**Hand-over after the customer visit**

The customer makes grounds-care machines and sells them through dealers. Contractors use them on road banks, dykes and reservoir slopes, where nobody should ride. They want a radio-controlled slope mower on rubber tracks, 300 a year.

What it must do:
- Work banks up to 45°, across and straight up, and enter one from level ground with either end first. It must stand still there with the power off. Speed: at least 2.5 km/h.
- Cut 600 mm wide (nominal). The height is set from the transmitter, from 40 mm or lower to 100 mm or higher, in 15 s at most.
- Peak loads: 130 N m at each track's driving wheel, 15.5 N m at the cutter, and 1,000 N straight down on the middle of the top guard.
- Stop the cutter within 5 s while the engine runs on. Tip speed: 96.5 m/s at most.
- Keep boots away from the cutter at front and rear, against a 300 N push.
- Fit a trailer bay 1,400 mm long, 1,100 mm wide and 700 mm high, and weigh no more than 250 kg.
- Live with wet grass, mud, stones and hosing down.

What is given:
- The dealers already stock one petrol engine: 4.5 kW at 3,600 rpm, with a level 20 mm shaft 106 mm above its feet and four M8 threads at 76 × 162 mm. Use it.
- Their chargers and test gear are 24 V.
- Dealers work with hand tools. A track must come off without taking the drive apart.

Works cost should stay under €7,000. The customer is a steel fabricator with €30,000 for tooling on the whole machine and four people to assemble it.

---

**What a 45° bank asks**

At the 250 kg limit, the pull straight up is 250 × 9.81 × sin 45° = 1,734 N, or 867 N a track. A nine-tooth sprocket on a 60 mm track pitch has a pitch radius of 86 mm, so each side needs 75 N m. The 130 N m peak is a pull of 1,510 N, for turning and breaking loose.

Across the slope, the machine stays upright while its centre of mass is lower than half the track centres, 397 mm. The heavy units therefore sit low: batteries centred at 306 mm, crankshaft at 336 mm with the deck raised, track drives between 250 and 300 mm.

**Cutter between the tracks**

A deck ahead of the tracks would cut up to an edge. But a 600 mm knife circle in front of tracks 1,110 mm long makes 1,710 mm, and the bay is 1,400 mm. The deck goes between the tracks, whose centres are 794 mm apart. The price is 180 mm from the cut to the machine's side, which needs overlapping passes.

**Electric tracks, petrol cutter**

Hydrostatic drives would take the climbing power straight from an engine that the cutter can load fully. They also bring hoses and oil to a dealer with hand tools. Electric drives let batteries cover the peaks, and fit the 24 V test gear.

Each side has a 1,000 W brushless motor at 3,000 rpm, giving 3.2 N m. A 30:1 worm gearbox at an estimated 75 % efficiency makes that 72 N m at 100 rpm, rated at 70. One turn moves the track 540 mm, so the speed is 3.2 km/h. The peak needs 5.8 N m from the motor, and its driver allows twice the rated current for 10 s. A 4 N m spring brake holds 4 × 30 = 120 N m, even with no help from worm friction.

The 25 mm output shaft is C45. At 130 N m its 63 mm key has 55 × 3 mm of bearing face and sees 63 MPa. That key sets the 68 mm hub. Two 6205 bearings in a turned aluminium boss carry the overhung sprocket, so the gearbox bearings don't.

**Engine on the deck**

With the engine on the chassis, the cutter drive would have to follow 80 mm of lift. On the deck, engine, gearbox and spindle keep their places, and the lift carries about 660 N instead.

Straight off the engine, a 600 mm cut would run at 377 × 0.3 = 113 m/s. A 1.25:1 bevel gearbox brings the spindle to 2,880 rpm and the tips to 90 m/s. It also turns the drive downwards in the 178 mm between engine face and spindle, which is too short to twist a belt. A rubber coupling takes 1.5 mm of misalignment, and shims bring the engine within that.

A housed clutch-brake stops the cutter with the engine running. Its 15 N m is 18.75 N m at the spindle, so 0.15 kg m² × 302 rad/s / 18.75 = 2.4 s. The alternator belt runs on the engine's side of the clutch, so it charges while the cutter stands.

**Knives that meet stones**

A rigid bar would pass each stone's shock into the gearbox. Four knives of 4 mm wear plate swing on hardened bushes under a 4 mm S355 disc. They are cranked by 8 mm, which puts the bush flanges and screws 3 mm above the cutting edge. The deck skirts reach 8 mm below the edge and the end lips 3 mm, with welded corners.

**Raising the deck level**

Four 224 mm arms hold the deck in a parallelogram. One actuator turns the front pair through a cross tube, and two tie bars turn the rear pair. With the arms level, the actuator needs 660 × 224 / 105 = 1,410 N and has 3,500 N. Its 39 mm stroke at 5 mm/s takes 8 s. The screw locks itself. The cut runs from 30 to 110 mm.

**Tracks that come off**

Side plates of 5 mm steel are joined by four 30 mm square cross members. The wheels are outside the plates, so a 60 × 30 box tube on each plate takes their twist, and a bolted outer beam holds the far ends of the axles. With the beam off and the front idler 55 mm back, the endless track slides off sideways. The raised rear sprocket keeps the drive out of the mud.

The idlers and rollers, 3,000 a year together, are sand-cast ductile iron. A pattern is cheap, and the groove between the rims is left as cast with 8° draft. Turning them from solid would cut that groove into chips.

**Fabrication instead of dies**

At 300 machines a year, dies for deck, hood and guards would eat the €30,000. Those pieces are laser-cut and folded with straight bends, welded where they have joints, and powder coated. Ribs and frame members are sawn tube. Shafts, hubs and knife bushes are turned; one shaft pattern, with the same bearings, seal and sleeve, serves both sprockets and the cutter. Tracks, gearboxes, motors, clutch, actuator and alternator are catalogue units.

**Cage and foot guards**

The cage is 25 × 2 tube. As a simple beam over 520 mm, its middle tube sees 1,000 × 520 / 4 = 130 N m, or 169 MPa. Each rail, taken as a simple beam from leg to foot with 500 N, also sees 130 N m. S235 yields at 235 MPa.

Bent 12 mm rods guard the ends. To clear a 45° bank, a hoop's bar has to stay 154 mm above the ground in front and 168 mm behind, and a toe could pass below. So a second bar is welded under each hoop, 100 mm lower and 100 mm nearer the deck, where it clears the bank equally. A 300 N push on either 590 mm bar gives at most 261 MPa in S355. At one end of the lower bar it puts 300 × 0.1 = 30 N m, or 177 MPa, into that leg.

**Power and leads**

Two sealed 12 V, 22 Ah batteries tolerate tilting, and at the front they balance the rear drives. Leads of 35 mm² run to a 200 A fuse and a contactor, then 16 mm² to each driver. The stop button drops the contactor, sets the brakes and stops the engine. The regulator charges only while its enable lead is live. With the cutter on, the controller cuts that lead when the engine, counted by its ignition pulses, falls below 3,600 rpm. Leads to the deck hang in loops for its 80 mm of travel.

**Building and servicing it**

The welded chassis takes drives and wheels first. The built-up deck comes in from below and is pinned. Engine, belt and guard follow, then tracks and outer beams, electrics, cage, batteries and hood. Knives, flaps and hoops go on last. For belt work, the hood is taken off, and the cage unplugged and lifted off, before the guard. The link belt opens, so the coupling stays in place.

**Check against the brief**

- 45° across: missed on wet grass, where the sideways grip also has to be 1.0 and waits for the spikes; else to be tested, on a tilting table. It stays upright while the centre of mass is below 397 mm, which the low units favour.
- 45° straight up: missed on wet grass, else to be tested. It needs a grip coefficient of 1.0, and the engine's oil supply at that angle is unproven, as it is across the bank: its maker has to name the tilt it allows. If that is under 45°, the lubrication must change, or the customer be asked for another engine. At 250 kg the 75 N m is slightly above the 70 N m rating, and so is the 71 N m at the estimated 237 kg. The tracks' own drag comes on top, so a lasting climb needs motors and gearboxes of a higher rating. Wet grass can't be relied on for a grip of 1.0, and a sliding machine can hit someone below: the tracks need steel spikes. Their length, their number and their hold in the belt are to be worked out, and proven by pull tests on wet grass, both along the tracks and sideways.
- Entering a bank: both bars of the front hoop clear hard ground by 12 mm, those of the rear one by only 2 mm. To be tested. At the lowest cut the flaps hang only 12 mm above level ground, so the handbook has the deck raised first.
- Standing with power off: met by the brakes, 120 against 75 N m. The grip is missed on wet grass until the tracks have their spikes, else to be tested.
- Speed: met on the level and on short climbs, 3.2 km/h. Missed on a lasting 45° climb: at 250 kg, 2.5 km/h needs 1,734 × 0.69 / 0.75 = 1.6 kW at the gearboxes, and at 237 kg still 1.5 kW; the alternator gives 1.2 kW, and nothing while charging is stopped for the cutter. Question to the customer: how long is the longest climb? Past what the batteries add, it takes larger ones and a new place for them, since these two and their pads fill the 168 mm between the hood stands. A larger alternator would take its power from the cutter.
- Cut: met, 600 mm nominal. Height: met, 30 to 110 mm in 8 s.
- 130 N m at each track: met in the key, 63 MPa where C45 yields at 305. In the shaft, twist and the 1,510 N pull 55 mm beyond the bearing make √(54² + 3 × 42²) = 91 MPa; the track's tension and the keyway's notch are still to be added. The small worm gearbox's life is to be tested.
- 15.5 N m at the cutter: to be tested. The engine gives about 14 N m steadily. Full charging takes 5 N m at the crankshaft and would leave about 14 − 5 × 1.25 = 8 N m, so the controller stops it while the cutter pulls hard. The last 1.5 N m has to come from the cutter's own momentum, which costs it 1.5 / 0.15 = 10 of its 302 rad/s each second. Whether the batteries then last a day's mowing is to be tested.
- 1,000 N on the top guard: met in tube and rails, 169 MPa; feet to be proof-loaded.
- Cutter stop: met by calculation, 2.4 s. Tip speed: met, 90 m/s at 3,600 rpm; the engine's no-load speed is set to 3,750 rpm and sealed, which gives 94 m/s. The limit falls at 3,840 rpm, so the governor's overshoot has to be measured.
- Boot guards: strength met, 261 MPa; reach to be tested with a foot probe. At the lowest cut the upper front bar stops a shin 207 mm from the knives, and the lower one a toe 207 − 100 = 107 mm from them. The lower bars leave 154 − 100 = 54 mm above the ground in front and 168 − 100 = 68 mm behind. A flat toe may slip under the rear one, but the knives are at least 290 mm from it. Whether the lower bars press grass down ahead of the knives is to be tested too.
- Size: met, 1,240 × 960 × 615 mm. Mass: not shown yet, on an estimate of 237 kg, 231 for the pieces and about 6 for leads, fuel and oil; to be weighed. That leaves 250 − 237 = 13 kg for the curtains, the spikes, stronger drives and larger batteries, and doubling the batteries alone would take 2 × 6.5 = 13 kg. Frame or deck would then have to lose what the rest weighs.
- Mud and hosing: sealed bearings and plugs serve it; to be tested. Thrown stones: missed, since the flaps hang only 15 mm below the lips. At the highest cut that leaves 110 − 3 − 15 = 92 mm open: stiff rubber curtains must hang to the ground from the bars and legs of both hoops, though they may flatten tall grass. Chains would hang askew on a 45° bank, leave up to 168 × (1 − cos 45°) = 49 mm open and get under the tracks. A trial has to find the rubber and the slits that stop a stone and still let the grass stand up, and the fixing must not use up the rear hoop's 2 mm above a bank.
- Release: held up by the curtains, the spikes, the drives' rating, the engine's oil supply and the size of the batteries. The model that follows has no curtains, spikes, stronger drives or larger batteries yet.
- Given engine: met in shaft height and feet, 106 and 76 × 162 mm. The model's has a 24 V starter and solenoids; whether the stocked one has them is a question to the customer. 24 V: met, 2 × 12 V. Track removal: met, with the drive left in place: the idler's 55 mm slackens the track by 109 mm, and its 16 mm guide teeth need 2π × 16 = 101 mm.
- Tooling and cost: not costed. Folded sheet, shared shaft parts, cast wheels and catalogue drives serve them, but quotes have to be summed against €30,000 and €7,000. Four assemblers: 300 / 4 = 75 machines a year each; the hours per machine are still to be worked out.

One more risk: engine and gearbox should rock at 70 Hz or more on the deck, against the engine's 60 Hz, or 62.5 Hz at no load. That is an estimate, to be tested on the first machine; if it rocks lower, engine bed and ribs must be stiffened.

design.py (build123d, millimetres) builds the pieces and their assembly, and ends with product, the parts list, where each made piece names the folder of its shop programs. Its other words: bodies: what moves as one, the first standing still; joins: how the copies of a body hold; joints: a tree, each at 0 in the pose drawn; loops: pins that close a linkage; couples: gears, screws, belts and cables; cables: drawn only; order: each copy with the way it comes from, and how far; show: about six seconds of the product at work; yearly: how many are made in a year; spec: the ratings, loads, sizes and flows of such a product; drives: what moves each axis; tools: tool points with their payload. Part 1 of 4:

FILE: design.py
"""+x is forward, -y its right side; the deck stands at its highest cut."""
import math
from functools import cache

from build123d import *


RIGHT, LEFT = -1, 1
SIDES = (RIGHT, LEFT)
BASE = (Align.CENTER, Align.CENTER, Align.MIN)
HANG = (Align.CENTER, Align.CENTER, Align.MAX)
CLEAR = {3: 3.4, 4: 4.5, 5: 5.5, 6: 6.6, 8: 9, 10: 11}  # ISO 273 medium clearance holes
PITCH = {3: 0.5, 4: 0.7, 5: 0.8, 6: 1, 8: 1.25, 10: 1.5, 12: 1.75}
CLINCH_HOLE = 8.75  # for an M6 self-clinching nut
LEAD_IN = 0.5
NUT = {3: (5.5, 4), 6: (10, 7), 8: (13, 4), 12: (18, 10.8)}  # flats and height: ISO 10511 M3 and M6, ISO 4035 M8, ISO 4032 M12
WELD_NUT = {8: (14, 6.5), 10: (17, 8)}  # flats and height: DIN 929
TRUNK_CLIP, HARNESS_CLIP, CLIP_W, CLIP_WALL, CLIP_FOOT = (22, 20), (8, 14), 15, 2.8, 2.2  # P-clips: bore, and from its axis to the screw

# Rubber track 100 x 60 x 40 and its wheels
TRACK_Y, TRACK_W, TRACK_PITCH, TRACK_LINKS = 397, 100, 60, 40
CARCASS, LUG_H, CORD = 13, 15, 4  # the steel cords lie 4 outside the running face
GUIDE_H, GUIDE_GAP, GUIDE_W = 16, 26, 11  # inner guide teeth
TRACK_HOLE = (34, 15)
TRACK_PHASE = 19  # from the sprocket's upper tangent to the first hole
SPROCKET_X, SPROCKET_Z, SPROCKET_TEETH, SPROCKET_T = -450, 250, 9, 12
SPROCKET_ROOT = SPROCKET_TEETH * TRACK_PITCH / (2 * math.pi) - CORD
TOOTH_H, TOOTH_BASE, TOOTH_TIP = 13, 28, 12
IDLER_D, ROLLER_D = 140, 96
IDLER_Z, ROLLER_Z = CARCASS + LUG_H + IDLER_D / 2, CARCASS + LUG_H + ROLLER_D / 2
REAR_IDLER_X, FRONT_IDLER_X = -372, 451.3  # the front one is set by the tension screws
ROLLER_X = [REAR_IDLER_X + 206 * k for k in (1, 2, 3)]
RIM_W, RIM_EDGE, WHEEL_WAIST, WHEEL_LAND, GUIDE_PLAY = 14, 1.5, 58, 40, 4  # two rims, outside the guide teeth
WHEEL_DRAFT, WHEEL_FILLET = 8, 4  # the waist stays as cast
WHEEL_W = GUIDE_GAP + 2 * (GUIDE_W + GUIDE_PLAY + RIM_W)
IDLER_HOLES, IDLER_HOLE_D, IDLER_HOLE_R = 8, 25, 47
WHEEL_BEARING = (20, 47, 14)  # 6204
SHAFT_BEARING = (25, 52, 15)  # 6205
SEAT_FIT = 0.01  # k5 on shafts, N7 in bores
AXLE_L, AXLE_D, AXLE_COLLAR, AXLE_THREAD = 120, 19.9, 26, 22
AXLE_SPIGOT, AXLE_FLAT, AXLE_PLAY = 4.5, 7.5, 0.3  # each end stands in its plate, with a flat this far from the axis
SHIELD_D, SHIELD_T, SHIELD_TUBE, SHIELD_L = 48, 2, 32, (AXLE_L - WHEEL_W) / 2
TENSION_OUT, TENSION_ON, TENSION_BACK = 10, 12, 55  # screw axis beyond the plate; the idler's travel as the track wears, and back to fit it
COLLAR_D, COLLAR_L, COLLAR_SINK = 32, 16, (18, 10)
LUG_X, LUG_T, LUG_SIZE = (412, 484), 8, (18, 26)
JACK_LUG_X, JACK_SCREW_L, TENSION_SCREW_L = 372, 90, 40  # the jack is inside the side plate

# Chassis
PLATE_T, PLATE_Y = 5, TRACK_Y - AXLE_L / 2  # outer face of a side plate
INNER_Y, BEAM_Y = PLATE_Y - PLATE_T, TRACK_Y + AXLE_L / 2
PLATE_OUTLINE = [(-608, 335), (-608, 205), (-400, 50), (512, 50), (552, 185), (552, 230), (150, 268), (-35, 280), (-72, 335)]
BOX_TUBE, BOX_TUBE_X, FRAME_Z = (60, 30), (-292, 320), 130  # torsion box on each side plate, inside the track
BRACKET_X, BRACKET_H, BRACKET_FOOT, BRACKET_BOLT = (-260, -65, 141, 308), 50, 34, 28  # from the box to the beam, between the wheels
BRACKET_Z = FRAME_Z - BRACKET_H / 2
BEAM_OUTLINE = [(-402, 75), (-380, 52), (490, 52), (506, 70), (506, FRAME_Z), (-402, FRAME_Z)]
MEMBER, MEMBER_WALL, MEMBER_AT = 30, 2, [(-535, 215), (-360, 205), (505, 204), (300, 204)]
LEDGE_T, LEDGE_Z, LEDGE_X, LEDGE_LIP = 3, 222, (205, 546), 22
LEDGE_NOTCH = (282, 283)  # behind this x, outside this y, for the lift levers
STEP_T, STEP_Z, STEP_X, STEP_Y = 5, 325, (-198, -162, -88), (-305, -240)
STEP_DROP = 80  # its flange runs down the side plate, well past the actuator's lug
STEP_FACE = STEP_X[2] + 2 * STEP_T
STEP_CLIP, LEDGE_CLIP = (-112, -254.5), (254, 214)
RELAY_AT, RELAY_BOLT = (-143, -283), (24, -8)
HOOP_D, HOOP_Y, HOOP_R, HOOP_BARS = 12, 295, 18, {1: (626, 160), -1: (-575, 174)}  # x and z of the front and the rear bar: both clear the toe of a 45 degree bank
HOOP_L, HOOP_THREAD, HOOP_HOLE, HOOP_LUGS = 152, 40, HOOP_D + 0.8, (18, 54)  # the lugs, from the end of a leg
TOE_DROP, TOE_ROOT = 100, 92  # the toe bar is this much lower than the hoop's bar and nearer the deck; where it meets the hoop's legs, from their ends

# Track drive: worm reducer size 50, 30:1, with a brushless motor
REDUCER_Y, REDUCER_W, REDUCER_RATIO, WORM_Z, REDUCER_NOSE = 258, 88, 30, 50, 110
HOLLOW_L, HOLLOW_D = 92, 40  # hollow output shafts of both gearboxes, bore 25 with an 8 mm keyway
MOTOR_SQUARE, MOTOR_BOLTS, MOTOR_FLANGE, MOTOR_FINS, MOTOR_L, BRAKE_D, BRAKE_L = 112, 90, 10, 112, 140, 76, 28
BOSS_D, BOSS_PCD, BOSS_L, BOSS_SPIGOT = 100, 85, INNER_Y - REDUCER_Y - REDUCER_W / 2, 62
CAP_D, CAP_T, CAP_DOME = 104, 2, (56, 18)
HOUSING_LAND, SEAL, SLEEVE_L, SEAL_ROOM = 45, (30, 52, 7), 12, 8
HUB_BOSS_D, HUB_BOSS_L, HUB_D, HUB_T, HUB_SPIGOT_D, HUB_PCD = 42, 19, 84, 10, 40, 66
DRIVE_HUB_L, CUTTER_HUB_L = 68, 33
SHAFT_D, SHAFT_COLLAR, SHAFT_THREAD, SHAFT_SHORT = 24.96, 31, 26, 0.5
KEY, KEY_DEPTH, KEYWAY_TO, KEY_SHORT = (8, 7), 4, 15.8, 5  # DIN 6885 on a 25 mm shaft, this much shorter than its hub
SHAFT_STACK = 2 * SHAFT_BEARING[2] + SLEEVE_L + HUB_BOSS_L + HUB_T  # both bearings, sleeve and hub
DRIVE_COLLAR = TRACK_Y - SPROCKET_T / 2 - REDUCER_Y - HOLLOW_L / 2 - SHAFT_STACK

# Cage
TUBE_D, TUBE_WALL, TUBE_R = 25, 2, 50
RAIL_Y, RAIL_Z, LEG_X, LEG_BOLT_Z = 260, 598, -585, (304, 238)
FOOT_T, FOOT_X, FOOT_Y, FOOT_BOLTS = 8, (463, 546), (288, 330), [(477, 317), (533, 305)]
LEG_Y = INNER_Y - TUBE_D / 2
INSERT_D, INSERT_L, INSERT_HEAD = TUBE_D - 2 * TUBE_WALL - 0.4, 100, 3
RAIL = [(LEG_X, LEG_Y, 218), (LEG_X, LEG_Y, 358), (-331, RAIL_Y, RAIL_Z), (105, RAIL_Y, RAIL_Z), (454, 244, 477), (506, 311, LEDGE_Z + 4.5)]
CROSS_X, COPE_TIP = (79, 342), 7
PANEL_T, PANEL_Z, PANEL_X, PANEL_LIP, PANEL_SLOPE, PANEL_FACE = 2, 588, (-372, -292), 24, 55, 112
PANEL_Y = RAIL_Y - TUBE_D / 2
LAMP_X, LAMP_PITCH, LAMP, LAMP_SCREWS = -331, 131, (46, 92, 25), 60
STOP_AT, KEY_AT, METER_AT, METER, METER_SCREWS = (48, 42), (205, 40), (134, 58), (30, 18), 46  # y, and distance down the sloping face
SWITCH_HOLE = 22.3  # IEC 60947-5-1
JUNCTION_Y, JUNCTION = -66, (48, 52, 28)
SHELF_T, SHELF_Y, SHELF_LIP = 2, -154, 20
SHELF_Z = RAIL_Z - TUBE_D / 2
SHELF_CLIP_X = (-120, 15)
REGULATOR_AT, REGULATOR_BOLTS = (-215, -203), (98, 68)
RECEIVER_AT, RECEIVER_BOLTS = (-23, -211), 142

# Hood and what it covers
HOOD_T, HOOD_R, HOOD_Z, HOOD_Y, HOOD_FRONT = 2, 2, 450, 191, 444
HOOD_REAR = [(156, HOOD_Y), (156, -64), (111, -107), (111, -HOOD_Y)]
HOOD_SCREWS = [(188, 126), (396, 126), (146, -126), (396, -126)]
SKIRT_ANGLE, SKIRT_L, SKIRT_SCREW = 75, 105, (245, 52)
NOSE_ANGLE, NOSE_L, NOSE_Y = 56, 170, 123
BUZZER_X, BUZZER_SCREWS = 416, 96
STAND_T, STAND_Y, STAND_FLANGE = 4, 84, 142
STAND_OUTLINE = [(225, LEDGE_Z), (440, LEDGE_Z), (420, HOOD_Z - HOOD_T - 2 * STAND_T), (185, HOOD_Z - HOOD_T - 2 * STAND_T), (185, 400), (225, 340)]
BATTERY, BATTERY_X = (181, 77, 168), 332  # 12 V 22 Ah
PAD, PAD_R, PAD_T, PAD_Z = (135, 28), 4, 10, (250, 325)  # closed-cell foam
PAD_ROOM = STAND_Y - BATTERY[1]  # squeezed by 30 %: it takes up the 2 mm by which batteries differ
STRAP_T, STRAP_W, STRAP_FOOT, STRAP_BOLTS = 2, 60, 22, (227, 32)
STRAP_HALF, STRAP_H = BATTERY[0] / 2 + PAD_ROOM - STRAP_T, BATTERY[2] + PAD_ROOM
DRIVER_AT, DRIVER, DRIVER_SCREWS = (335, 295), (150, 90, 45), (164, 76)
DRIVER_STUDS = (60, 40)  # ahead of its middle, and apart
BOX_AT, BOX, BOX_SCREWS, BOX_WALL, BOX_FLOOR = (316, 391), (170, 88, 54), (184, 78), 2.5, 8
LID_T, LID_SCREWS = 3, (158, 76)
BOARD, BOARD_T, BOARD_SCREWS = (144, 80), 1.6, (134, 70)
HEADERS = {"panel": (-64, -14), "engine": (-50, -24), "lift": (-64, 21), "starter": (-50, -8), "clutch": (-64, 8),
           "buzzer": (66, -4), "contactor": (66, -14), "supply": (64, -25), "left driver": (66, 23), "right driver": (66, 9)}  # on the board, in the order of the box's sockets
SOCKET_Z = (17, 40)  # over the box's foot
HEADER_H, LOOM_D, LOOM_Z = 12, 2.2, (46, SOCKET_Z[1], 46, SOCKET_Z[1], 50)
LID_THREAD, BOARD_THREAD, BUZZER_FLANGE = 10.5, 7, 9
CONTACTOR_AT, CONTACTOR_SCREWS, FUSE_AT, FUSE_SCREWS = (262, 385), 66, (365, 385), 84
CONTROL_FUSE_AT, CHARGE_FUSE_AT, SMALL_FUSE_SCREWS = (365, 420), (365, 356), 56
BUS_AT, BUS_BOLTS, BUS_PITCH, BUS_FOOT, BUS_H = (385, 196), 116, 24, 4, 30
SIGNAL_PLUG, POWER_PLUG, SOCKET_L, PLUG_GAP = (16, 20, 42), (30, 36, 26), 10, 2  # thread, ring, and from the socket's foot to the tail or the elbow
PLUG_ARM = (24, 50)  # of the angled power plug

# Deck lift
PIVOT_X, PIVOT_Z, ARM_L, HORN_H, LIFT = (240, -40), 195, 224, 60, 80
LINK_T, LINK_GAP, CRANK_Y = 8, 1.5, 302
CRANK_BOSS, EYE_R = 22, 13
ARM_HUB_D, PIN_D, PIN_FLANGE, PIN_SCREWS, PIN_L = 28, 16, (48, 4), 34, 34
ARM_BUSH, EYE_BUSH = (16, 18, 24, 28), (10, 12, 18, 9)  # bore, outside, flange, length
ARM_FLOAT, FORK_GAP = 0.5, 0.5  # for the scatter of the weldments
ARM_HUB_L = INNER_Y - LINK_GAP - ARM_FLOAT - CRANK_Y
TORQUE_TUBE = (32, 3)
ACTUATOR_Y, ACTUATOR_Z, ACTUATOR_X, EYE_W = -291, 300, (-30, 262), 20
SWING = math.asin(LIFT / ARM_L)
LEVER = (ACTUATOR_X[1] - PIVOT_X[0], ACTUATOR_Z - PIVOT_Z)
LEVER_L, PIN_HOLE = math.hypot(*LEVER), 10.1
STROKE = ACTUATOR_X[1] - ACTUATOR_X[0] - math.dist((ACTUATOR_X[0], ACTUATOR_Z), (PIVOT_X[0] + LEVER[0] * math.cos(SWING) - LEVER[1] * math.sin(SWING), PIVOT_Z + LEVER[0] * math.sin(SWING) + LEVER[1] * math.cos(SWING)))

# Deck, engine and cutter
DECK_T, DECK_Z, DECK_X, DECK_Y = 3, 170, (-374, 444), 305
DECK_SKIRT, DECK_LIP, LIP_HOLES, CORNER_GAP = 62, 57, 20, 0.5  # skirts and lips reach 8 and 3 below the knives
RIB, RIB_WALL, RIB_X, RIB_Y = (30, 20), 3, (-222, 190), (-98, 130)  # flat tube under the gearbox and the engine bed
WIDE_RIB, SHORT_RIB_X = (40, RIB[1]), 37  # the long ribs, and a short one between them under the spindle housing's rear edge
FLAP, FLAP_T, FLAP_STRIP, FLAP_BOLTS, FLAP_SLITS = (2 * (DECK_Y + DECK_T), 62), 4, (20, 3), 180, 7
FLAP_FREE = FLAP[1] - FLAP_STRIP[0] / 2 + LIP_HOLES - DECK_LIP  # 15 hang below the lip, whose edge is 40 from the knives
ENGINE_X, ENGINE_Z, CRANK_H, CRANK_L = -68, 230, 106, 53  # 200 cc class: 20 mm shaft, 5 mm key, feet 76 x 162
ENGINE_FEET = [(x, y) for x in (-37, -113) for y in (-66, 96)]
CRANK_Z = ENGINE_Z + CRANK_H
BED_T, BED_X, BED_Y, BED_SLOT, BED_WINDOW = 4, (-205, -78), (-84, 114), 11, 90
SHIM, SHIM_T = (104, 30), 1.5
BED_Z = ENGINE_Z - SHIM_T - BED_T
SPINDLE_X, CUT_Z, CUT_W, BEVEL_RATIO = 110, 110, 600, 1.25
KNIVES, KNIFE_R, KNIFE_W, KNIFE_T, KNIFE_PLAY, KNIFE_BEVEL, KNIFE_LAND = 4, 200, 44, 4, 0.8, 30, 0.5
KNIFE_L = math.floor(math.sqrt((CUT_W / 2) ** 2 - (KNIFE_W / 2) ** 2)) - KNIFE_R
KNIFE_RISE, KNIFE_CRANK, KNIFE_BEND, KNIFE_EDGE = 8, 20, 16, 56  # the root lies this far above the edge, which begins here
KNIFE_EYE, KNIFE_BUSH, BUSH_SPIGOT = 22, (10.5, 21.7, 34, 5), (15.85, 3.5)  # bore, journal, flange, flange thickness
KNIFE_HEAD = (22.4, 6.2)  # ISO 10642 M10
KNIFE_SEAT = 16  # drilled in the disc for the spigot
DISC_D, DISC_T, DISC_HOLE_D, DISC_HOLE_R = 444, 4, 90, 130
DISC_Z = CUT_Z + KNIFE_RISE + KNIFE_T + KNIFE_PLAY + DISC_T
BEVEL_Z = CRANK_Z - 45  # lower end of the bevel gearbox's hollow shaft
SPINDLE_COLLAR = BEVEL_Z - DISC_Z - SHAFT_STACK
SPOOL_D, SPOOL_BODY, SPOOL_FLANGE, SPOOL_PCD, SPOOL_H = 120, 68, 15, 100, BEVEL_Z + 2 - DECK_Z
CLUTCH_X, CLUTCH_D, BEVEL_FACE = (-20, -10, -8, 20), 122, 40  # both faces of the input flange, the housing's rear, the friction face
CLUTCH_FLANGE, CLUTCH_SCREWS, CLUTCH_PILOT = (116, 6), 146, (62, 3)
COUPLING, COUPLING_PCD, COUPLING_SINK, DRIVE_PIN = (44, 88, 24), 66, 8.5, (8, 40)  # bore, outside, width
BEVEL_COLLAR, GEARBOX_CAP = (50, 6), (54, 23)
BELT_X, BELT_PITCH_D, BELT_CENTRES, BELT = -55, (100, 80), 170, (13, 8, 3.3, 40)  # section A: width, height, pitch line, angle
PULLEY_W, PULLEY_HUB, PULLEY_L, GROOVE_DEPTH = 18, 40, 42, 12
ALTERNATOR_Z, ALTERNATOR_X, ALTERNATOR_D, ALTERNATOR_PCD, ALTERNATOR_PILOT = 268, -30, 124, 106, 42
ALTERNATOR_Y = -math.sqrt(BELT_CENTRES**2 - (CRANK_Z - ALTERNATOR_Z) ** 2)
MOUNT_T, MOUNT_TRAVEL, MOUNT_EAR, MOUNT_CHEEK = 4, 16, 16, (70, 66, 12)  # a cheek's length, and its height at wall and tip
GUARD_T, GUARD_R, GUARD_Z, GUARD_X, GUARD_Y = 1.5, 2, 430, (-62, 134), 52
GUARD_LEFT, GUARD_RIGHT, GUARD_SHOULDER, GUARD_FOOT, GUARD_NOSE = 69, 34, 212, 30, (64, 95)
GUARD_SIDE_X, GUARD_RELIEF = 128, (-30, 120, 32)  # the left wall is cut back to this x, from this length to so much above its foot, to pass the muffler
GUARD_TAIL = (-70, 40)  # from this length the right shoulder reaches back to this x, behind the belt
GUARD_BOLTS = [(-16, -251), (-54, 170), (110, -251), (110, 170)]
GUARD_GAP, SCREEN_Y, SCREEN_X, SCREEN_LIP, BULKHEAD_T = 4, 72, (-70, 25), 16, 2  # what shuts the belt in, at its left and ahead of it
BULKHEAD_X = BEVEL_FACE - CLUTCH_FLANGE[1] - BULKHEAD_T


def sind(angle):
    return math.sin(math.radians(angle))


def cosd(angle):
    return math.cos(math.radians(angle))


def ring_of(pcd, count=4, start=45):
    return [(pcd / 2 * cosd(start + 360 * k / count), pcd / 2 * sind(start + 360 * k / count)) for k in range(count)]


def grid_of(centre, size):
    return [(centre[0] + i * size[0] / 2, centre[1] + j * size[1] / 2) for i in (-1, 1) for j in (-1, 1)]


def flange_plane(face, at, way, angle, t, r):
    """For a sheet on `face` that is folded up by `angle` at the point `at`, toward `way`: the plane at the root, the bend's axis, and the flange's plane, whose y runs away from the bend."""
    root = Plane(face.from_local_coords(at), x_dir=face.x_dir * way[1] - face.y_dir * way[0], z_dir=face.z_dir)
    axis = Axis(root.origin + root.z_dir * (t + r if angle > 0 else -r), root.x_dir * (1 if angle > 0 else -1))
    return root, axis, Plane(Location(axis.position) * Location((0, 0, 0), axis.direction, abs(angle)) * Location(-axis.position) * root.location)


def bend(face, at, way, span, angle, t, r):
    """Sheet-metal feature: adds the bend over `span` of an edge, and gives the plane of its flange."""
    root, axis, flange = flange_plane(face, at, way, angle, t, r)
    revolve(Face(Wire.make_polygon([root.from_local_coords(p) for p in ((span[0], 0, 0), (span[1], 0, 0), (span[1], 0, t), (span[0], 0, t))])), axis, abs(angle))
    return flange


def between(x, y):
    """Sketch feature: a rectangle between two x and two y."""
    return Polygon((x[0], y[0]), (x[1], y[0]), (x[1], y[1]), (x[0], y[1]), align=None)


def holes(d, places):
    """Sketch feature: round holes."""
    for x, y in places:
        add(Face(Wire.make_circle(d / 2, Plane((x, y, 0)))), mode=Mode.SUBTRACT)


def round_step(d, z0, z1, mode=Mode.ADD, plane=Plane.XY):
    """A round step or bore between two heights of a plane."""
    add(Solid.make_cylinder(d / 2, z1 - z0, plane.offset(z0)), mode=mode)


def block(x, y, z, mode=Mode.ADD, radius=0, about=Axis.Z):
    """A block between limits, with its edges along one axis rounded."""
    solid = Solid.make_box(x[1] - x[0], y[1] - y[0], z[1] - z[0], Plane((x[0], y[0], z[0])))
    add(solid.fillet(radius, solid.edges().filter_by(about)) if radius else solid, mode=mode)


def rims(part, *circles):
    """The round edges about the z axis with these (diameter, height)."""
    return [e for e in part.edges().filter_by(GeomType.CIRCLE) if any(abs(2 * e.radius - d) < 0.003 and (e.arc_center - Vector(0, 0, z)).length < 0.003 for d, z in circles)]


def at(origin, z, x=None):
    """The place with this origin and these axes."""
    return Plane(origin, x_dir=x or ((0, 1, 0) if abs(z[0]) > 0.99 else (1, 0, 0)), z_dir=z).location


UP, DOWN, AHEAD, ASTERN = (0, 0, 1), (0, 0, -1), (1, 0, 0), (-1, 0, 0)
HOOD_TOP = Plane.XY.offset(HOOD_Z - HOOD_T)
PANEL_TOP = Plane.XY.offset(PANEL_Z - PANEL_T)
PANEL_REAR = flange_plane(PANEL_TOP, (PANEL_X[0], 0), (-1, 0), -PANEL_SLOPE, PANEL_T, PANEL_T)[2]
SKIRT = {s: flange_plane(HOOD_TOP, (SKIRT_SCREW[0], s * HOOD_Y), (0, s), -SKIRT_ANGLE, HOOD_T, HOOD_R)[2] for s in SIDES}
SHELF_EDGE = flange_plane(Plane.XY.offset(SHELF_Z - SHELF_T), (0, SHELF_Y), (0, 1), -90, SHELF_T, SHELF_T)[2]
LIP = {s: flange_plane(Plane.XY.offset(DECK_Z - DECK_T), (DECK_X[s > 0], 0), (s, 0), -90, DECK_T, DECK_T)[2] for s in (1, -1)}
GUARD_WALL = {s: flange_plane(Plane.XY.offset(GUARD_Z - GUARD_T), (0, s * GUARD_Y), (0, s), -slope, GUARD_T, GUARD_R)[2] for s, slope in zip(SIDES, (GUARD_RIGHT, GUARD_LEFT))}


def on_rail(x):
    """The point of the left rail's centre line at this x."""
    a, b = next((a, b) for a, b in zip(RAIL[1:], RAIL[2:]) if a[0] <= x <= b[0])
    return Vector(a) + (Vector(b) - Vector(a)) * ((x - a[0]) / (b[0] - a[0]))


def loop_runs(wheels):
    """The straight runs of a band round (x, z, radius) wheels, taken clockwise: start, end and outward normal of each."""
    runs = []
    for (x0, z0, r0), (x1, z1, r1) in zip(wheels, wheels[1:] + wheels[:1]):
        angle = math.atan2(z1 - z0, x1 - x0) + math.acos((r0 - r1) / math.hypot(x1 - x0, z1 - z0))
        n = Vector(math.cos(angle), math.sin(angle))
        runs.append((Vector(x0, z0) + n * r0, Vector(x1, z1) + n * r1, n))
    return runs


def loop_edges(wheels, out):
    """Lines and arcs of that band, `out` from the wheels' rims."""
    runs, edges = loop_runs([(x, z, r + out) for x, z, r in wheels]), []
    for (a, b, n), following in zip(runs, runs[1:] + runs[:1]):
        edges += [Edge.make_line(a, b), Edge.make_tangent_arc(b, b - a, following[0])]
    return edges


TRACK_WHEELS = [(SPROCKET_X, SPROCKET_Z, SPROCKET_ROOT), (FRONT_IDLER_X, IDLER_Z, IDLER_D / 2), (REAR_IDLER_X, IDLER_Z, IDLER_D / 2)]
TOP_NORMAL = loop_runs(TRACK_WHEELS)[0][2]
TOOTH_ANGLE = math.degrees(math.atan2(TOP_NORMAL.Y, TOP_NORMAL.X) + (TRACK_PITCH - TRACK_PHASE) / (SPROCKET_ROOT + CORD))


# ---- Chassis: laser-cut plate and tube, MIG welded ----

AXLE_HOLES = [(REAR_IDLER_X, IDLER_Z), *[(x, ROLLER_Z) for x in ROLLER_X]]
PIN_HOLES = [(x + s * PIN_SCREWS / 2, PIVOT_Z) for x in PIVOT_X for s in SIDES]
STRAP_HOLES = grid_of((BATTERY_X, 0), STRAP_BOLTS)
RELAY_HOLE = (RELAY_AT[0] + RELAY_BOLT[0], RELAY_AT[1] + RELAY_BOLT[1])
BUS_HOLES = [(BUS_AT[0] + s * BUS_BOLTS / 2, BUS_AT[1]) for s in SIDES]
BRACKET_HOLES = [(x + BRACKET_BOLT, BRACKET_Z) for x in BRACKET_X]


def axle_seats(back):
    """Sketch feature: holes for the fixed axles and a slot for the front one, each with a level floor that keeps the axle from turning."""
    r, floor = (AXLE_D + AXLE_PLAY) / 2, AXLE_FLAT + AXLE_PLAY / 2
    holes(2 * r, AXLE_HOLES)
    with Locations((FRONT_IDLER_X + (TENSION_ON - back) / 2, IDLER_Z)):
        SlotCenterToCenter(TENSION_ON + back, 2 * r, mode=Mode.SUBTRACT)
    for rear, front, z in [(x, x, z) for x, z in AXLE_HOLES] + [(FRONT_IDLER_X - back, FRONT_IDLER_X + TENSION_ON, IDLER_Z)]:
        between((rear - r, front + r), (z - r - 1, z - floor))


def make_side_plate():
    with BuildPart() as plate:
        with BuildSketch() as outline:
            Polygon(*PLATE_OUTLINE, align=None)
            fillet(outline.vertices(), 12)
            axle_seats(TENSION_BACK)
            holes(BOSS_SPIGOT + 0.4, [(SPROCKET_X, SPROCKET_Z)])
            holes(CLEAR[8], [(SPROCKET_X + x, SPROCKET_Z + z) for x, z in ring_of(BOSS_PCD)] + [(LEG_X, z) for z in LEG_BOLT_Z])
            holes(PIN_D + 0.4, [(x, PIVOT_Z) for x in PIVOT_X])
            holes(5, PIN_HOLES)  # tapped M5
        extrude(amount=PLATE_T)
    return plate.part


def make_track_beam():
    with BuildPart() as beam:
        with BuildSketch() as outline:
            Polygon(*BEAM_OUTLINE, align=None)
            fillet(outline.vertices(), 8)
            axle_seats(TENSION_ON)
            holes(CLEAR[10], BRACKET_HOLES)
        extrude(amount=PLATE_T)
    return beam.part


def make_tension_lug():
    with BuildPart() as lug:
        with BuildSketch() as outline:
            between((0, LUG_SIZE[0]), (-LUG_SIZE[1] / 2, LUG_SIZE[1] / 2))
            fillet(outline.vertices().group_by(Axis.X)[-1], 6)
            holes(8, [(TENSION_OUT, 0)])  # tapped M8
        extrude(amount=LUG_T)
    return lug.part


def box_tube(size, wall, half):
    with BuildPart() as tube:
        with BuildSketch():
            RectangleRounded(*size, 2 * wall)
            RectangleRounded(size[0] - 2 * wall, size[1] - 2 * wall, wall, mode=Mode.SUBTRACT)
        extrude(amount=half, both=True)
    return tube.part


def make_cross_member():
    return box_tube((MEMBER, MEMBER), MEMBER_WALL, INNER_Y)


def make_track_box():
    """Takes the wheels' overhung load in torsion to the cross members."""
    return box_tube(BOX_TUBE, MEMBER_WALL, (BOX_TUBE_X[1] - BOX_TUBE_X[0]) / 2)


def make_beam_bracket():
    """Welded to side plate and box; the beam is bolted to its foot, and comes off for the track."""
    span, reach = (-BRACKET_H / 2, BRACKET_H / 2), AXLE_L - 2 * PLATE_T
    with BuildPart() as bracket:
        with BuildSketch():
            between((0, reach), span)
        extrude(amount=PLATE_T)
        with BuildSketch(bend(Plane.XY, (reach, 0), (1, 0), span, 90, PLATE_T, PLATE_T)):
            between(span, (0, BRACKET_FOOT))
            holes(CLEAR[10], [(0, BRACKET_BOLT - 2 * PLATE_T)])
        extrude(amount=PLATE_T)
    return bracket.part


def make_hoop_lug():
    """Two stand on the side plate for each leg of a hoop: one guides it, and two nuts lock it in the other."""
    with BuildPart() as lug:
        with BuildSketch():
            Circle(EYE_R + 2)
            between((0, INNER_Y - HOOP_Y), (-EYE_R - 2, EYE_R + 2))
            holes(HOOP_HOLE, [(0, 0)])
        extrude(amount=LUG_T)
    return lug.part


def hoop_points():
    return [Vector(0, -HOOP_Y), Vector(HOOP_L, -HOOP_Y), Vector(HOOP_L, HOOP_Y), Vector(0, HOOP_Y)]


def make_hoop():
    """Keeps feet away from the deck; both ends are threaded M12."""
    with BuildPart() as hoop:
        with BuildSketch(Plane(hoop_points()[0], z_dir=AHEAD)):
            Circle(HOOP_D / 2)
        sweep(path=bent_path(hoop_points(), HOOP_R))
    return hoop.part


def make_toe_bar():
    """Welded under the legs of a hoop, clear of its lugs; stops a toe that passes below the hoop's bar."""
    low = HOOP_L - TOE_DROP
    points = [Vector(TOE_ROOT, -HOOP_Y, -HOOP_D / 4), Vector(low, -HOOP_Y, -TOE_DROP), Vector(low, HOOP_Y, -TOE_DROP), Vector(TOE_ROOT, HOOP_Y, -HOOP_D / 4)]
    with BuildPart() as bar:
        with BuildSketch(Plane(points[0], z_dir=points[1] - points[0])):
            Circle(HOOP_D / 2)
        sweep(path=bent_path(points, HOOP_R))
        for s in SIDES:
            round_step(HOOP_D + 0.2, 0, HOOP_L, Mode.SUBTRACT, Plane((0, s * HOOP_Y, 0), z_dir=AHEAD))  # fish mouth
    return bar.part


def make_ledge():
    with BuildPart() as ledge:
        with BuildSketch():
            between(LEDGE_X, (-INNER_Y, INNER_Y))
            for s in SIDES:
                with Locations((LEDGE_X[0], s * INNER_Y)):
                    RectangleRounded(2 * (LEDGE_NOTCH[0] - LEDGE_X[0]), 2 * (INNER_Y - LEDGE_NOTCH[1]), 5, mode=Mode.SUBTRACT)
            holes(CLEAR[8], [(x, s * y) for x, y in FOOT_BOLTS for s in SIDES])
            holes(CLINCH_HOLE, STRAP_HOLES + BUS_HOLES + [LEDGE_CLIP])
        extrude(amount=LEDGE_T)
        with BuildSketch(bend(Plane.XY, (LEDGE_X[1], 0), (1, 0), (-INNER_Y, INNER_Y), -90, LEDGE_T, LEDGE_T)):
            between((-INNER_Y, INNER_Y), (0, LEDGE_LIP))
        extrude(amount=LEDGE_T)
    return ledge.part


def make_step():
    """Carries the starter relay, and takes the thrust of the lift actuator."""
    span = (-STEP_Y[1], INNER_Y)
    with BuildPart() as step:
        with BuildSketch():
            Polygon((STEP_X[0], -INNER_Y), (STEP_X[2], -INNER_Y), (STEP_X[2], STEP_Y[1]), (STEP_X[1], STEP_Y[1]), (STEP_X[1], STEP_Y[0]), (STEP_X[0], STEP_Y[0]), align=None)
            holes(CLINCH_HOLE, [RELAY_HOLE, STEP_CLIP])
        extrude(amount=STEP_T)
        with BuildSketch(bend(Plane.XY, (STEP_X[2], 0), (1, 0), span, -90, STEP_T, STEP_T)):
            between(span, (0, STEP_DROP))
        extrude(amount=STEP_T)
    return step.part


def make_actuator_lug():
    reach, half = STEP_FACE - ACTUATOR_X[0], STEP_Z - 2 * STEP_T - ACTUATOR_Z
    with BuildPart() as lug:
        with BuildSketch():
            Circle(EYE_R)
            Polygon((reach, -half), (0, -EYE_R), (0, EYE_R), (reach, half), align=None)
            holes(PIN_HOLE, [(0, 0)])  # reamed
        extrude(amount=LINK_T)
    return lug.part


def stand_holes(side):
    """The M4 threads in a hood stand."""
    units = (CONTACTOR_AT, CONTACTOR_SCREWS), (FUSE_AT, FUSE_SCREWS), (CONTROL_FUSE_AT, SMALL_FUSE_SCREWS), (CHARGE_FUSE_AT, SMALL_FUSE_SCREWS)
    upper = grid_of(BOX_AT, BOX_SCREWS) if side == LEFT else [(x + s * pitch / 2, z) for (x, z), pitch in units for s in SIDES]
    return grid_of(DRIVER_AT, DRIVER_SCREWS) + upper


def hood_stand(side):
    """Wall beside the batteries, with a flange under the hood and a tab behind its skirt."""
    front, top = STAND_OUTLINE[2]
    rear, root = STAND_OUTLINE[3][0], STAND_Y + 2 * STAND_T
    screws = [(x, abs(y) - root) for x, y in HOOD_SCREWS if y * side > 0]
    tail, wide, tab = screws[0][0] - 15, STAND_FLANGE - root, (SKIRT_SCREW[0] - 15, SKIRT_SCREW[0] + 15)
    shift = 2 * STAND_T - HOOD_R  # the tab's bend is this much wider than the hood's
    reach = HOOD_Y - root - shift * (1 - cosd(SKIRT_ANGLE)) / sind(SKIRT_ANGLE)
    drop = SKIRT_SCREW[1] - shift * (1 - cosd(SKIRT_ANGLE)) / sind(SKIRT_ANGLE)
    with BuildPart() as stand:
        with BuildSketch():
            Polygon(*STAND_OUTLINE, align=None)
            holes(4, stand_holes(side))
        extrude(amount=STAND_T)
        flange = bend(Plane.XY, (0, top), (0, 1), (rear, front), 90, STAND_T, STAND_T)
        with BuildSketch(flange):
            Polygon((rear, 0), (front, 0), (front, wide), (tab[1], wide), (tab[1], reach), (tab[0], reach), (tab[0], wide), (tail, wide), (tail, 26), align=None)
            holes(CLINCH_HOLE, screws)
        extrude(amount=STAND_T)
        with BuildSketch(bend(flange, (0, reach), (0, 1), tab, SKIRT_ANGLE, STAND_T, STAND_T)):
            between(tab, (0, drop + 14))
            holes(CLINCH_HOLE, [(SKIRT_SCREW[0], drop)])
        extrude(amount=STAND_T)
        if side == LEFT:
            mirror(about=Plane.XY.offset(STAND_T / 2), mode=Mode.REPLACE)
    return stand.part


def make_right_hood_stand():
    return hood_stand(RIGHT)


def make_left_hood_stand():
    return hood_stand(LEFT)


def make_battery_strap():
    half, span = STRAP_HALF, (-STRAP_W / 2, STRAP_W / 2)
    leg = STRAP_H - 3 * STRAP_T
    with BuildPart() as strap:
        with BuildSketch():
            between((-half, half), span)
        extrude(amount=STRAP_T)
        for s in SIDES:
            end = bend(Plane.XY, (s * half, 0), (s, 0), span, -90, STRAP_T, STRAP_T)
            with BuildSketch(end):
                between(span, (0, leg))
            extrude(amount=STRAP_T)
            with BuildSketch(bend(end, (0, leg), (0, 1), span, 90, STRAP_T, STRAP_T)):
                between(span, (0, STRAP_FOOT))
                holes(CLEAR[6], [(k * STRAP_BOLTS[1] / 2, STRAP_BOLTS[0] / 2 - half - 3 * STRAP_T) for k in SIDES])
            extrude(amount=STRAP_T)
    return strap.part


def make_battery_pad():
    with BuildPart() as pad:
        with BuildSketch():
            RectangleRounded(*PAD, PAD_R)
        extrude(amount=PAD_T)
    return pad.part


# ---- Cage ----

def rail_points(side):
    return [Vector(x, side * y, z) for x, y, z in RAIL]


def bent_path(points, radius):
    """Straights between the corners, joined by arcs."""
    edges, start = [], points[0]
    for before, corner, after in zip(points, points[1:], points[2:]):
        way, on = (corner - before).normalized(), (after - corner).normalized()
        back = radius * math.tan(math.radians(way.get_angle(on)) / 2)
        edges += [Edge.make_line(start, corner - way * back), Edge.make_tangent_arc(corner - way * back, way, corner + on * back)]
        start = corner + on * back
    return Wire(edges + [Edge.make_line(start, points[-1])])


def make_left_rail():
    points = rail_points(LEFT)
    with BuildPart() as rail:
        with BuildSketch(Plane(points[0])):
            Circle(TUBE_D / 2)
            Circle(TUBE_D / 2 - TUBE_WALL, mode=Mode.SUBTRACT)
        sweep(path=bent_path(points, TUBE_R))
        for z in LEG_BOLT_Z:
            round_step(CLEAR[8], -TUBE_D, TUBE_D, Mode.SUBTRACT, Plane((LEG_X, LEG_Y, z), z_dir=(0, 1, 0)))
    return rail.part


def make_right_rail():
    with BuildPart() as rail:
        add(make_left_rail())
        mirror(about=Plane.XZ, mode=Mode.REPLACE)
    return rail.part


def make_leg_insert():
    """Closes the leg, and keeps its two bolts from crushing the tube."""
    with BuildPart() as insert:
        round_step(TUBE_D, 0, INSERT_HEAD)
        round_step(INSERT_D, -INSERT_L, 0)
        chamfer(rims(insert, (TUBE_D, INSERT_HEAD), (INSERT_D, -INSERT_L)), 1)
        for z in LEG_BOLT_Z:
            round_step(CLEAR[8], -TUBE_D, TUBE_D, Mode.SUBTRACT, Plane((0, 0, RAIL[0][2] - z), z_dir=(0, 1, 0)))
    return insert.part


def cope(x):
    """Half the distance between the rails at x, and the radius of the tube's fish mouth; the front rails close in, and need more."""
    return on_rail(x).Y, TUBE_D / 2 + (0.1 if x < RAIL[3][0] else 0.6)


def cross_tube(x):
    half, radius = cope(x)
    with BuildPart() as tube:
        with BuildSketch(Plane.YZ):
            Circle(TUBE_D / 2)
            Circle(TUBE_D / 2 - TUBE_WALL, mode=Mode.SUBTRACT)
        extrude(amount=half - COPE_TIP, both=True)
        with Locations((-half, 0), (half, 0)):
            Cylinder(radius, 2 * TUBE_D, mode=Mode.SUBTRACT)
    return tube.part


def make_middle_tube():
    return cross_tube(CROSS_X[0])


def make_front_tube():
    return cross_tube(CROSS_X[1])


def make_cage_foot():
    """The rail's end stands in the slot, and is welded all round."""
    lean = Vector(RAIL[-2]) - Vector(RAIL[-1])
    with BuildPart() as foot:
        with BuildSketch() as outline:
            between(FOOT_X, FOOT_Y)
            fillet(outline.vertices(), 5)
            with Locations(RAIL[-1][:2]):
                SlotCenterToCenter(3.5, TUBE_D + 0.6, rotation=math.degrees(math.atan2(lean.Y, lean.X)), mode=Mode.SUBTRACT)
            holes(CLEAR[8], FOOT_BOLTS)
        extrude(amount=FOOT_T)
    return foot.part


LAMP_Y = [LAMP_PITCH, 0, -LAMP_PITCH]  # red, yellow, green
LAMP_HOLES = [(LAMP_X, y + s * LAMP_SCREWS / 2) for y in LAMP_Y for s in SIDES]
METER_HOLES = [(METER_AT[0] + s * METER_SCREWS / 2, METER_AT[1]) for s in SIDES]


def make_lamp_panel():
    span = (-PANEL_Y, PANEL_Y)
    end = PANEL_REAR.from_local_coords((0, PANEL_FACE, PANEL_T / 2))
    edge = [(on_rail(x).Y - TUBE_D / 2 + 0.12, y) for x, y in ((PANEL_REAR.origin.X + 14, 8), (end.X, PANEL_FACE))]  # follows the rails outward
    with BuildPart() as panel:
        with BuildSketch():
            between(PANEL_X, span)
            holes(CLEAR[4], LAMP_HOLES)
            holes(10, [(LAMP_X, y) for y in LAMP_Y])  # for the leads
        extrude(amount=PANEL_T)
        with BuildSketch(bend(Plane.XY, (PANEL_X[1], 0), (1, 0), span, -90, PANEL_T, PANEL_T)):
            between(span, (0, PANEL_LIP))
        extrude(amount=PANEL_T)
        with BuildSketch(bend(Plane.XY, (PANEL_X[0], 0), (-1, 0), span, -PANEL_SLOPE, PANEL_T, PANEL_T)):
            Polygon((-PANEL_Y, 0), (PANEL_Y, 0), *edge, *[(-x, y) for x, y in edge[::-1]], align=None)
            holes(SWITCH_HOLE, [STOP_AT, KEY_AT])
            with Locations(METER_AT):
                RectangleRounded(METER[0] + 0.6, METER[1] + 0.6, 1, mode=Mode.SUBTRACT)
            holes(CLEAR[3], METER_HOLES)
        extrude(amount=PANEL_T)
    return panel.part


SHELF_HOLES = grid_of(REGULATOR_AT, REGULATOR_BOLTS) + [(RECEIVER_AT[0] + s * RECEIVER_BOLTS / 2, RECEIVER_AT[1]) for s in SIDES]


def make_shelf():
    """Under the right rail; the regulator and the receiver hang from it."""
    span = (PANEL_X[1] + 2 * PANEL_T, CROSS_X[0] + 4)
    with BuildPart() as shelf:
        with BuildSketch():
            between(span, (-RAIL_Y - 4, SHELF_Y))
            holes(CLEAR[8], SHELF_HOLES)
        extrude(amount=SHELF_T)
        with BuildSketch(bend(Plane.XY, (0, SHELF_Y), (0, 1), span, -90, SHELF_T, SHELF_T)):
            between(span, (0, SHELF_LIP))
            holes(CLINCH_HOLE, [(x, SHELF_LIP / 2) for x in SHELF_CLIP_X])
        extrude(amount=SHELF_T)
    return shelf.part


def make_hood():
    nose = HOOD_Y - 3
    with BuildPart() as hood:
        with BuildSketch():
            Polygon(*HOOD_REAR, (HOOD_FRONT, -HOOD_Y), (HOOD_FRONT, HOOD_Y), align=None)
            holes(CLEAR[6] + 0.4, HOOD_SCREWS)
            holes(CLEAR[4], [(BUZZER_X, s * BUZZER_SCREWS / 2) for s in SIDES])
        extrude(amount=HOOD_T)
        with BuildSketch(bend(Plane.XY, (HOOD_FRONT, 0), (1, 0), (-nose, nose), -NOSE_ANGLE, HOOD_T, HOOD_R)) as outline:
            Polygon((-nose, 0), (nose, 0), (nose, 6), (NOSE_Y, NOSE_L), (-NOSE_Y, NOSE_L), (-nose, 6), align=None)
            fillet(outline.vertices().group_by(Axis.Y)[-1], 6)
        extrude(amount=HOOD_T)
        for s, rear in ((RIGHT, HOOD_REAR[-1][0]), (LEFT, HOOD_REAR[0][0])):
            span = sorted((s * (rear - SKIRT_SCREW[0]), s * (HOOD_FRONT - 2 - SKIRT_SCREW[0])))
            with BuildSketch(bend(Plane.XY, (SKIRT_SCREW[0], s * HOOD_Y), (0, s), span, -SKIRT_ANGLE, HOOD_T, HOOD_R)) as outline:
                between(span, (0, SKIRT_L))
                fillet(outline.vertices().group_by(Axis.Y)[-1], 6)
                holes(CLEAR[6] + 0.4, [(0, SKIRT_SCREW[1])])
            extrude(amount=HOOD_T)
    return hood.part


# ---- Undercarriage ----

def make_sprocket():
    with BuildPart() as sprocket:
        with BuildSketch() as tooth:
            Polygon((SPROCKET_ROOT - 3, -TOOTH_BASE / 2), (SPROCKET_ROOT + TOOTH_H, -TOOTH_TIP / 2), (SPROCKET_ROOT + TOOTH_H, TOOTH_TIP / 2), (SPROCKET_ROOT - 3, TOOTH_BASE / 2), align=None)
            fillet(tooth.vertices().group_by(Axis.X)[-1], 4)
            with PolarLocations(0, SPROCKET_TEETH):
                add(tooth.sketch_local)
            Circle(SPROCKET_ROOT)
            holes(HUB_SPIGOT_D + 0.3, [(0, 0)])
            holes(CLEAR[8], ring_of(HUB_PCD))
            holes(18, ring_of(124, SPROCKET_TEETH, 0))  # let the mud out
        extrude(amount=SPROCKET_T)
    return sprocket.part


def wheel_waist(d, over=0):
    """Feature: the groove between a wheel's rims, run out this far beyond them."""
    edge, waist = d / 2 - RIM_EDGE, WHEEL_W / 2 - RIM_W
    half = [(WHEEL_WAIST / 2, waist - (edge - WHEEL_WAIST / 2) * math.tan(math.radians(WHEEL_DRAFT))), (edge, waist), (d / 2 + over, waist + RIM_EDGE + over)]
    with BuildSketch(Plane.XZ, mode=Mode.PRIVATE) as groove:
        Polygon(*[(r, -z) for r, z in half], *half[::-1], align=None)
        fillet(groove.vertices().group_by(Axis.X)[0], WHEEL_FILLET)
    revolve(groove.sketch, Axis.Z, mode=Mode.SUBTRACT)


def wheel(d):
    """Two rims run on the track's solid bands, outside its guide teeth; a 6204 is pressed in under each."""
    seat, land = WHEEL_BEARING[1] - SEAT_FIT, WHEEL_W / 2 - WHEEL_BEARING[2]
    with BuildPart() as part:
        Cylinder(d / 2, WHEEL_W)
        chamfer(part.edges().filter_by(GeomType.CIRCLE), RIM_EDGE)
        wheel_waist(d)
        Cylinder(WHEEL_LAND / 2, WHEEL_W, mode=Mode.SUBTRACT)
        round_step(seat, land, WHEEL_W / 2, Mode.SUBTRACT)
        round_step(seat, -WHEEL_W / 2, -land, Mode.SUBTRACT)
        chamfer(rims(part, *[(seat, s * WHEEL_W / 2) for s in SIDES]), LEAD_IN)
        if d == IDLER_D:
            with PolarLocations(IDLER_HOLE_R, IDLER_HOLES):
                Cylinder(IDLER_HOLE_D / 2, WHEEL_W, mode=Mode.SUBTRACT)
    return part.part


def make_idler():
    return wheel(IDLER_D)


def make_roller():
    return wheel(ROLLER_D)


AXLE_END = AXLE_L / 2 + AXLE_SPIGOT


def make_axle():
    """Two bearing seats beside a collar. A bolt in each end draws plate, shield and inner ring against the collar."""
    with BuildPart() as axle:
        Cylinder(AXLE_D / 2, 2 * AXLE_END)
        Cylinder((WHEEL_BEARING[0] + SEAT_FIT) / 2, WHEEL_W)
        Cylinder(AXLE_COLLAR / 2, WHEEL_W - 2 * WHEEL_BEARING[2])
        chamfer(rims(axle, (AXLE_D, AXLE_END), (AXLE_D, -AXLE_END)), LEAD_IN)
        for s in SIDES:
            round_step(10, *sorted((s * AXLE_END, s * (AXLE_END - AXLE_THREAD))), Mode.SUBTRACT)  # tapped M10
            block((AXLE_FLAT, AXLE_D), (-AXLE_D, AXLE_D), sorted((s * AXLE_END, s * (AXLE_END - PLATE_T))), Mode.SUBTRACT)
    return axle.part


def make_tension_collar():
    """Clamps the front axle in its slot, and takes the tips of the tension screws."""
    sink, depth = COLLAR_SINK
    with BuildPart() as collar:
        round_step(COLLAR_D, 0, COLLAR_L)
        round_step(CLEAR[10], 0, COLLAR_L, Mode.SUBTRACT)
        round_step(sink, COLLAR_L - depth, COLLAR_L, Mode.SUBTRACT)
        chamfer(rims(collar, (COLLAR_D, 0), (COLLAR_D, COLLAR_L), (sink, COLLAR_L)), LEAD_IN)
    return collar.part


def make_grass_shield():
    """Spacer that bears on the inner ring, with a disc over the bearing's seal."""
    with BuildPart() as shield:
        round_step(AXLE_COLLAR, 0, SHIELD_L)
        round_step(SHIELD_D, 1, 1 + SHIELD_T)
        round_step(SHIELD_TUBE, 1, SHIELD_L)
        round_step(WHEEL_BEARING[0] + 0.2, 0, SHIELD_L, Mode.SUBTRACT)
        chamfer(rims(shield, (WHEEL_BEARING[0] + 0.2, 0), (WHEEL_BEARING[0] + 0.2, SHIELD_L)), LEAD_IN)
    return shield.part


# ---- Output shafts: the sprocket shafts and the cutter spindle share bearings, seal and sleeve ----

def shaft_length(collar, hub):
    return HOLLOW_L + collar + 2 * SHAFT_BEARING[2] + SLEEVE_L + hub


def key_places(collar, hub):
    return HOLLOW_L / 2, shaft_length(collar, hub) - hub / 2 - 1


def key_size(hub):
    return (*KEY, hub - KEY_SHORT)


def keyed_shaft(collar, hub):
    """From the gearbox's far side at z = 0 to the hub; each end is drawn against the collar by an M10 bolt."""
    width, end = SHAFT_BEARING[2], shaft_length(collar, hub) - SHAFT_SHORT
    with BuildPart() as shaft:
        round_step(SHAFT_D, SHAFT_SHORT, end)
        round_step(SHAFT_BEARING[0] + SEAT_FIT, HOLLOW_L, HOLLOW_L + collar + 2 * width)
        round_step(SHAFT_COLLAR, HOLLOW_L + width, HOLLOW_L + width + collar)
        chamfer(rims(shaft, (SHAFT_D, SHAFT_SHORT), (SHAFT_D, end)), LEAD_IN)
        round_step(10, SHAFT_SHORT, SHAFT_SHORT + SHAFT_THREAD, Mode.SUBTRACT)
        round_step(10, end - SHAFT_THREAD, end, Mode.SUBTRACT)
        with BuildSketch(Plane.YZ.offset(SHAFT_BEARING[0] / 2 - KEY_DEPTH)):
            with Locations(*[(0, z) for z in key_places(collar, hub)]):
                SlotOverall(key_size(hub)[2], KEY[0], rotation=90)
        extrude(amount=KEY[1], mode=Mode.SUBTRACT)
    return shaft.part


def make_sprocket_shaft():
    return keyed_shaft(DRIVE_COLLAR, DRIVE_HUB_L)


def make_spindle():
    return keyed_shaft(SPINDLE_COLLAR, CUTTER_HUB_L)


def housing_length(collar):
    return 2 + 2 * SHAFT_BEARING[2] + collar + SEAL_ROOM


def bearing_bores(part, collar):
    """Seats for two 6205 and the seal, from the gearbox's face at z = 0."""
    seat, land, end = SHAFT_BEARING[1] - SEAT_FIT, 2 + SHAFT_BEARING[2], housing_length(collar)
    round_step(HOUSING_LAND, 0, end, Mode.SUBTRACT)
    round_step(seat, 0, land, Mode.SUBTRACT)
    round_step(seat, land + collar, end, Mode.SUBTRACT)
    chamfer(rims(part, (seat, 0), (seat, end), (BOSS_SPIGOT, end)), LEAD_IN)


def make_drive_boss():
    with BuildPart() as boss:
        round_step(BOSS_D, 0, BOSS_L)
        chamfer(boss.edges().filter_by(GeomType.CIRCLE), 1)
        round_step(BOSS_SPIGOT, BOSS_L, housing_length(DRIVE_COLLAR))  # pilot in the side plate
        bearing_bores(boss, DRIVE_COLLAR)
        with PolarLocations(BOSS_PCD / 2, 4, 45):
            Cylinder(CLEAR[8] / 2, BOSS_L, align=BASE, mode=Mode.SUBTRACT)
    return boss.part


def make_spindle_housing():
    """A spool between the bevel gearbox and the deck."""
    with BuildPart() as housing:
        round_step(SPOOL_D, 0, SPOOL_H)
        chamfer(housing.edges().filter_by(GeomType.CIRCLE), 1)
        round_step(SPOOL_D + 1, SPOOL_FLANGE, SPOOL_H - SPOOL_FLANGE, Mode.SUBTRACT)
        round_step(SPOOL_BODY, SPOOL_FLANGE, SPOOL_H - SPOOL_FLANGE)
        round_step(BOSS_SPIGOT, SPOOL_H, housing_length(SPINDLE_COLLAR))  # pilot in the deck
        bearing_bores(housing, SPINDLE_COLLAR)
        with PolarLocations(SPOOL_PCD / 2, 4, 45):
            Cylinder(4, SPOOL_H, align=BASE, mode=Mode.SUBTRACT)  # tapped M8 in both flanges
    return housing.part

def make_seal_sleeve():
    bore = SHAFT_BEARING[0] + 0.05
    with BuildPart() as sleeve:
        round_step(SEAL[0], 0, SLEEVE_L)
        round_step(bore, 0, SLEEVE_L, Mode.SUBTRACT)
        chamfer(sleeve.edges().filter_by(GeomType.CIRCLE), LEAD_IN)
    return sleeve.part


def flanged_hub(length):
    with BuildPart() as hub:
        round_step(HUB_D, HUB_BOSS_L, HUB_BOSS_L + HUB_T)
        round_step(HUB_BOSS_D, 0, HUB_BOSS_L)
        round_step(HUB_SPIGOT_D, HUB_BOSS_L, length)
        round_step(SHAFT_BEARING[0], 0, length, Mode.SUBTRACT)
        chamfer(rims(hub, (HUB_BOSS_D, 0), (HUB_SPIGOT_D, length), (HUB_D, HUB_BOSS_L), (HUB_D, HUB_BOSS_L + HUB_T), (SHAFT_BEARING[0], 0), (SHAFT_BEARING[0], length)), LEAD_IN)
        block((0, KEYWAY_TO), (-KEY[0] / 2, KEY[0] / 2), (0, length), Mode.SUBTRACT)
        with PolarLocations(HUB_PCD / 2, 4, 45):
            Cylinder(4, length, align=BASE, mode=Mode.SUBTRACT)  # tapped M8
    return hub.part


def make_hub():
    """Long enough for a key that bears the track's reversing torque: 63 MPa at 130 N m."""
    return flanged_hub(DRIVE_HUB_L)


def make_cutter_hub():
    return flanged_hub(CUTTER_HUB_L)


# ---- Deck lift ----

def make_lift_crank():
    """Arm to the deck, and horn for the tie bar."""
    with BuildPart() as crank:
        with BuildSketch():
            add(Face(Wire(loop_edges([(0, 0, CRANK_BOSS), (-ARM_L, 0, EYE_R)], 0))))
            add(Face(Wire(loop_edges([(0, 0, CRANK_BOSS - 2), (0, HORN_H, EYE_R)], 0))))
            holes(ARM_HUB_D + 0.3, [(0, 0)])
            holes(EYE_BUSH[1], [(-ARM_L, 0)])  # reamed
            holes(8, [(0, HORN_H)])  # tapped M8
        extrude(amount=LINK_T)
    return crank.part


def make_crank_hub():
    with BuildPart() as hub:
        round_step(ARM_HUB_D, 0, ARM_HUB_L)
        round_step(ARM_BUSH[1], 0, ARM_HUB_L, Mode.SUBTRACT)  # reamed after welding
        chamfer(rims(hub, (ARM_HUB_D, 0), (ARM_HUB_D, ARM_HUB_L)), LEAD_IN)
    return hub.part


def make_torque_tube():
    with BuildPart() as tube:
        with BuildSketch():
            Circle(TORQUE_TUBE[0] / 2)
            Circle(TORQUE_TUBE[0] / 2 - TORQUE_TUBE[1], mode=Mode.SUBTRACT)
        extrude(amount=CRANK_Y, both=True)
    return tube.part


def make_lift_lever():
    """Its boss goes round the torque tube, and is welded all round on both faces before the cranks go on."""
    with BuildPart() as lever:
        with BuildSketch():
            add(Face(Wire(loop_edges([(0, 0, CRANK_BOSS), (LEVER_L, 0, EYE_R)], 0))))
            holes(TORQUE_TUBE[0] + 0.3, [(0, 0)])
            holes(PIN_HOLE, [(LEVER_L, 0)])  # reamed
        extrude(amount=LINK_T)
    return lever.part


def make_tie_bar():
    length = PIVOT_X[0] - PIVOT_X[1]
    with BuildPart() as bar:
        with BuildSketch():
            SlotCenterToCenter(length, 2 * EYE_R)
            holes(EYE_BUSH[1], [(s * length / 2, 0) for s in SIDES])  # reamed
        extrude(amount=LINK_T)
    return bar.part


def make_pivot_pin():
    with BuildPart() as pin:
        round_step(PIN_FLANGE[0], 0, PIN_FLANGE[1])
        round_step(PIN_D - 0.03, -PIN_L, 0)
        chamfer(rims(pin, (PIN_FLANGE[0], PIN_FLANGE[1]), (PIN_D - 0.03, -PIN_L)), 1)
        with PolarLocations(PIN_SCREWS / 2, 2):
            Cylinder(CLEAR[5] / 2, PIN_FLANGE[1], align=BASE, mode=Mode.SUBTRACT)
    return pin.part


def make_deck_lug():
    with BuildPart() as lug:
        with BuildSketch():
            Circle(EYE_R)
            Polygon((-26, DECK_Z - PIVOT_Z), (26, DECK_Z - PIVOT_Z), (EYE_R, 0), (-EYE_R, 0), align=None)
            holes(8, [(0, 0)])  # tapped M8
        extrude(amount=LINK_T)
    return lug.part


# ---- Deck and cutter ----

FLAP_HOLES = [(FLAP_BOLTS * (k - 1.5), 0) for k in range(4)]
ALTERNATOR_HOLES = ring_of(ALTERNATOR_PCD, 4, 180)
MOUNT_HOLES = ALTERNATOR_HOLES[:3]  # at both sides and below
ENGINE_HOLES = [(ENGINE_X + x, y) for x, y in ENGINE_FEET]
SPOOL_HOLES = [(SPINDLE_X + x, y) for x, y in ring_of(SPOOL_PCD)]
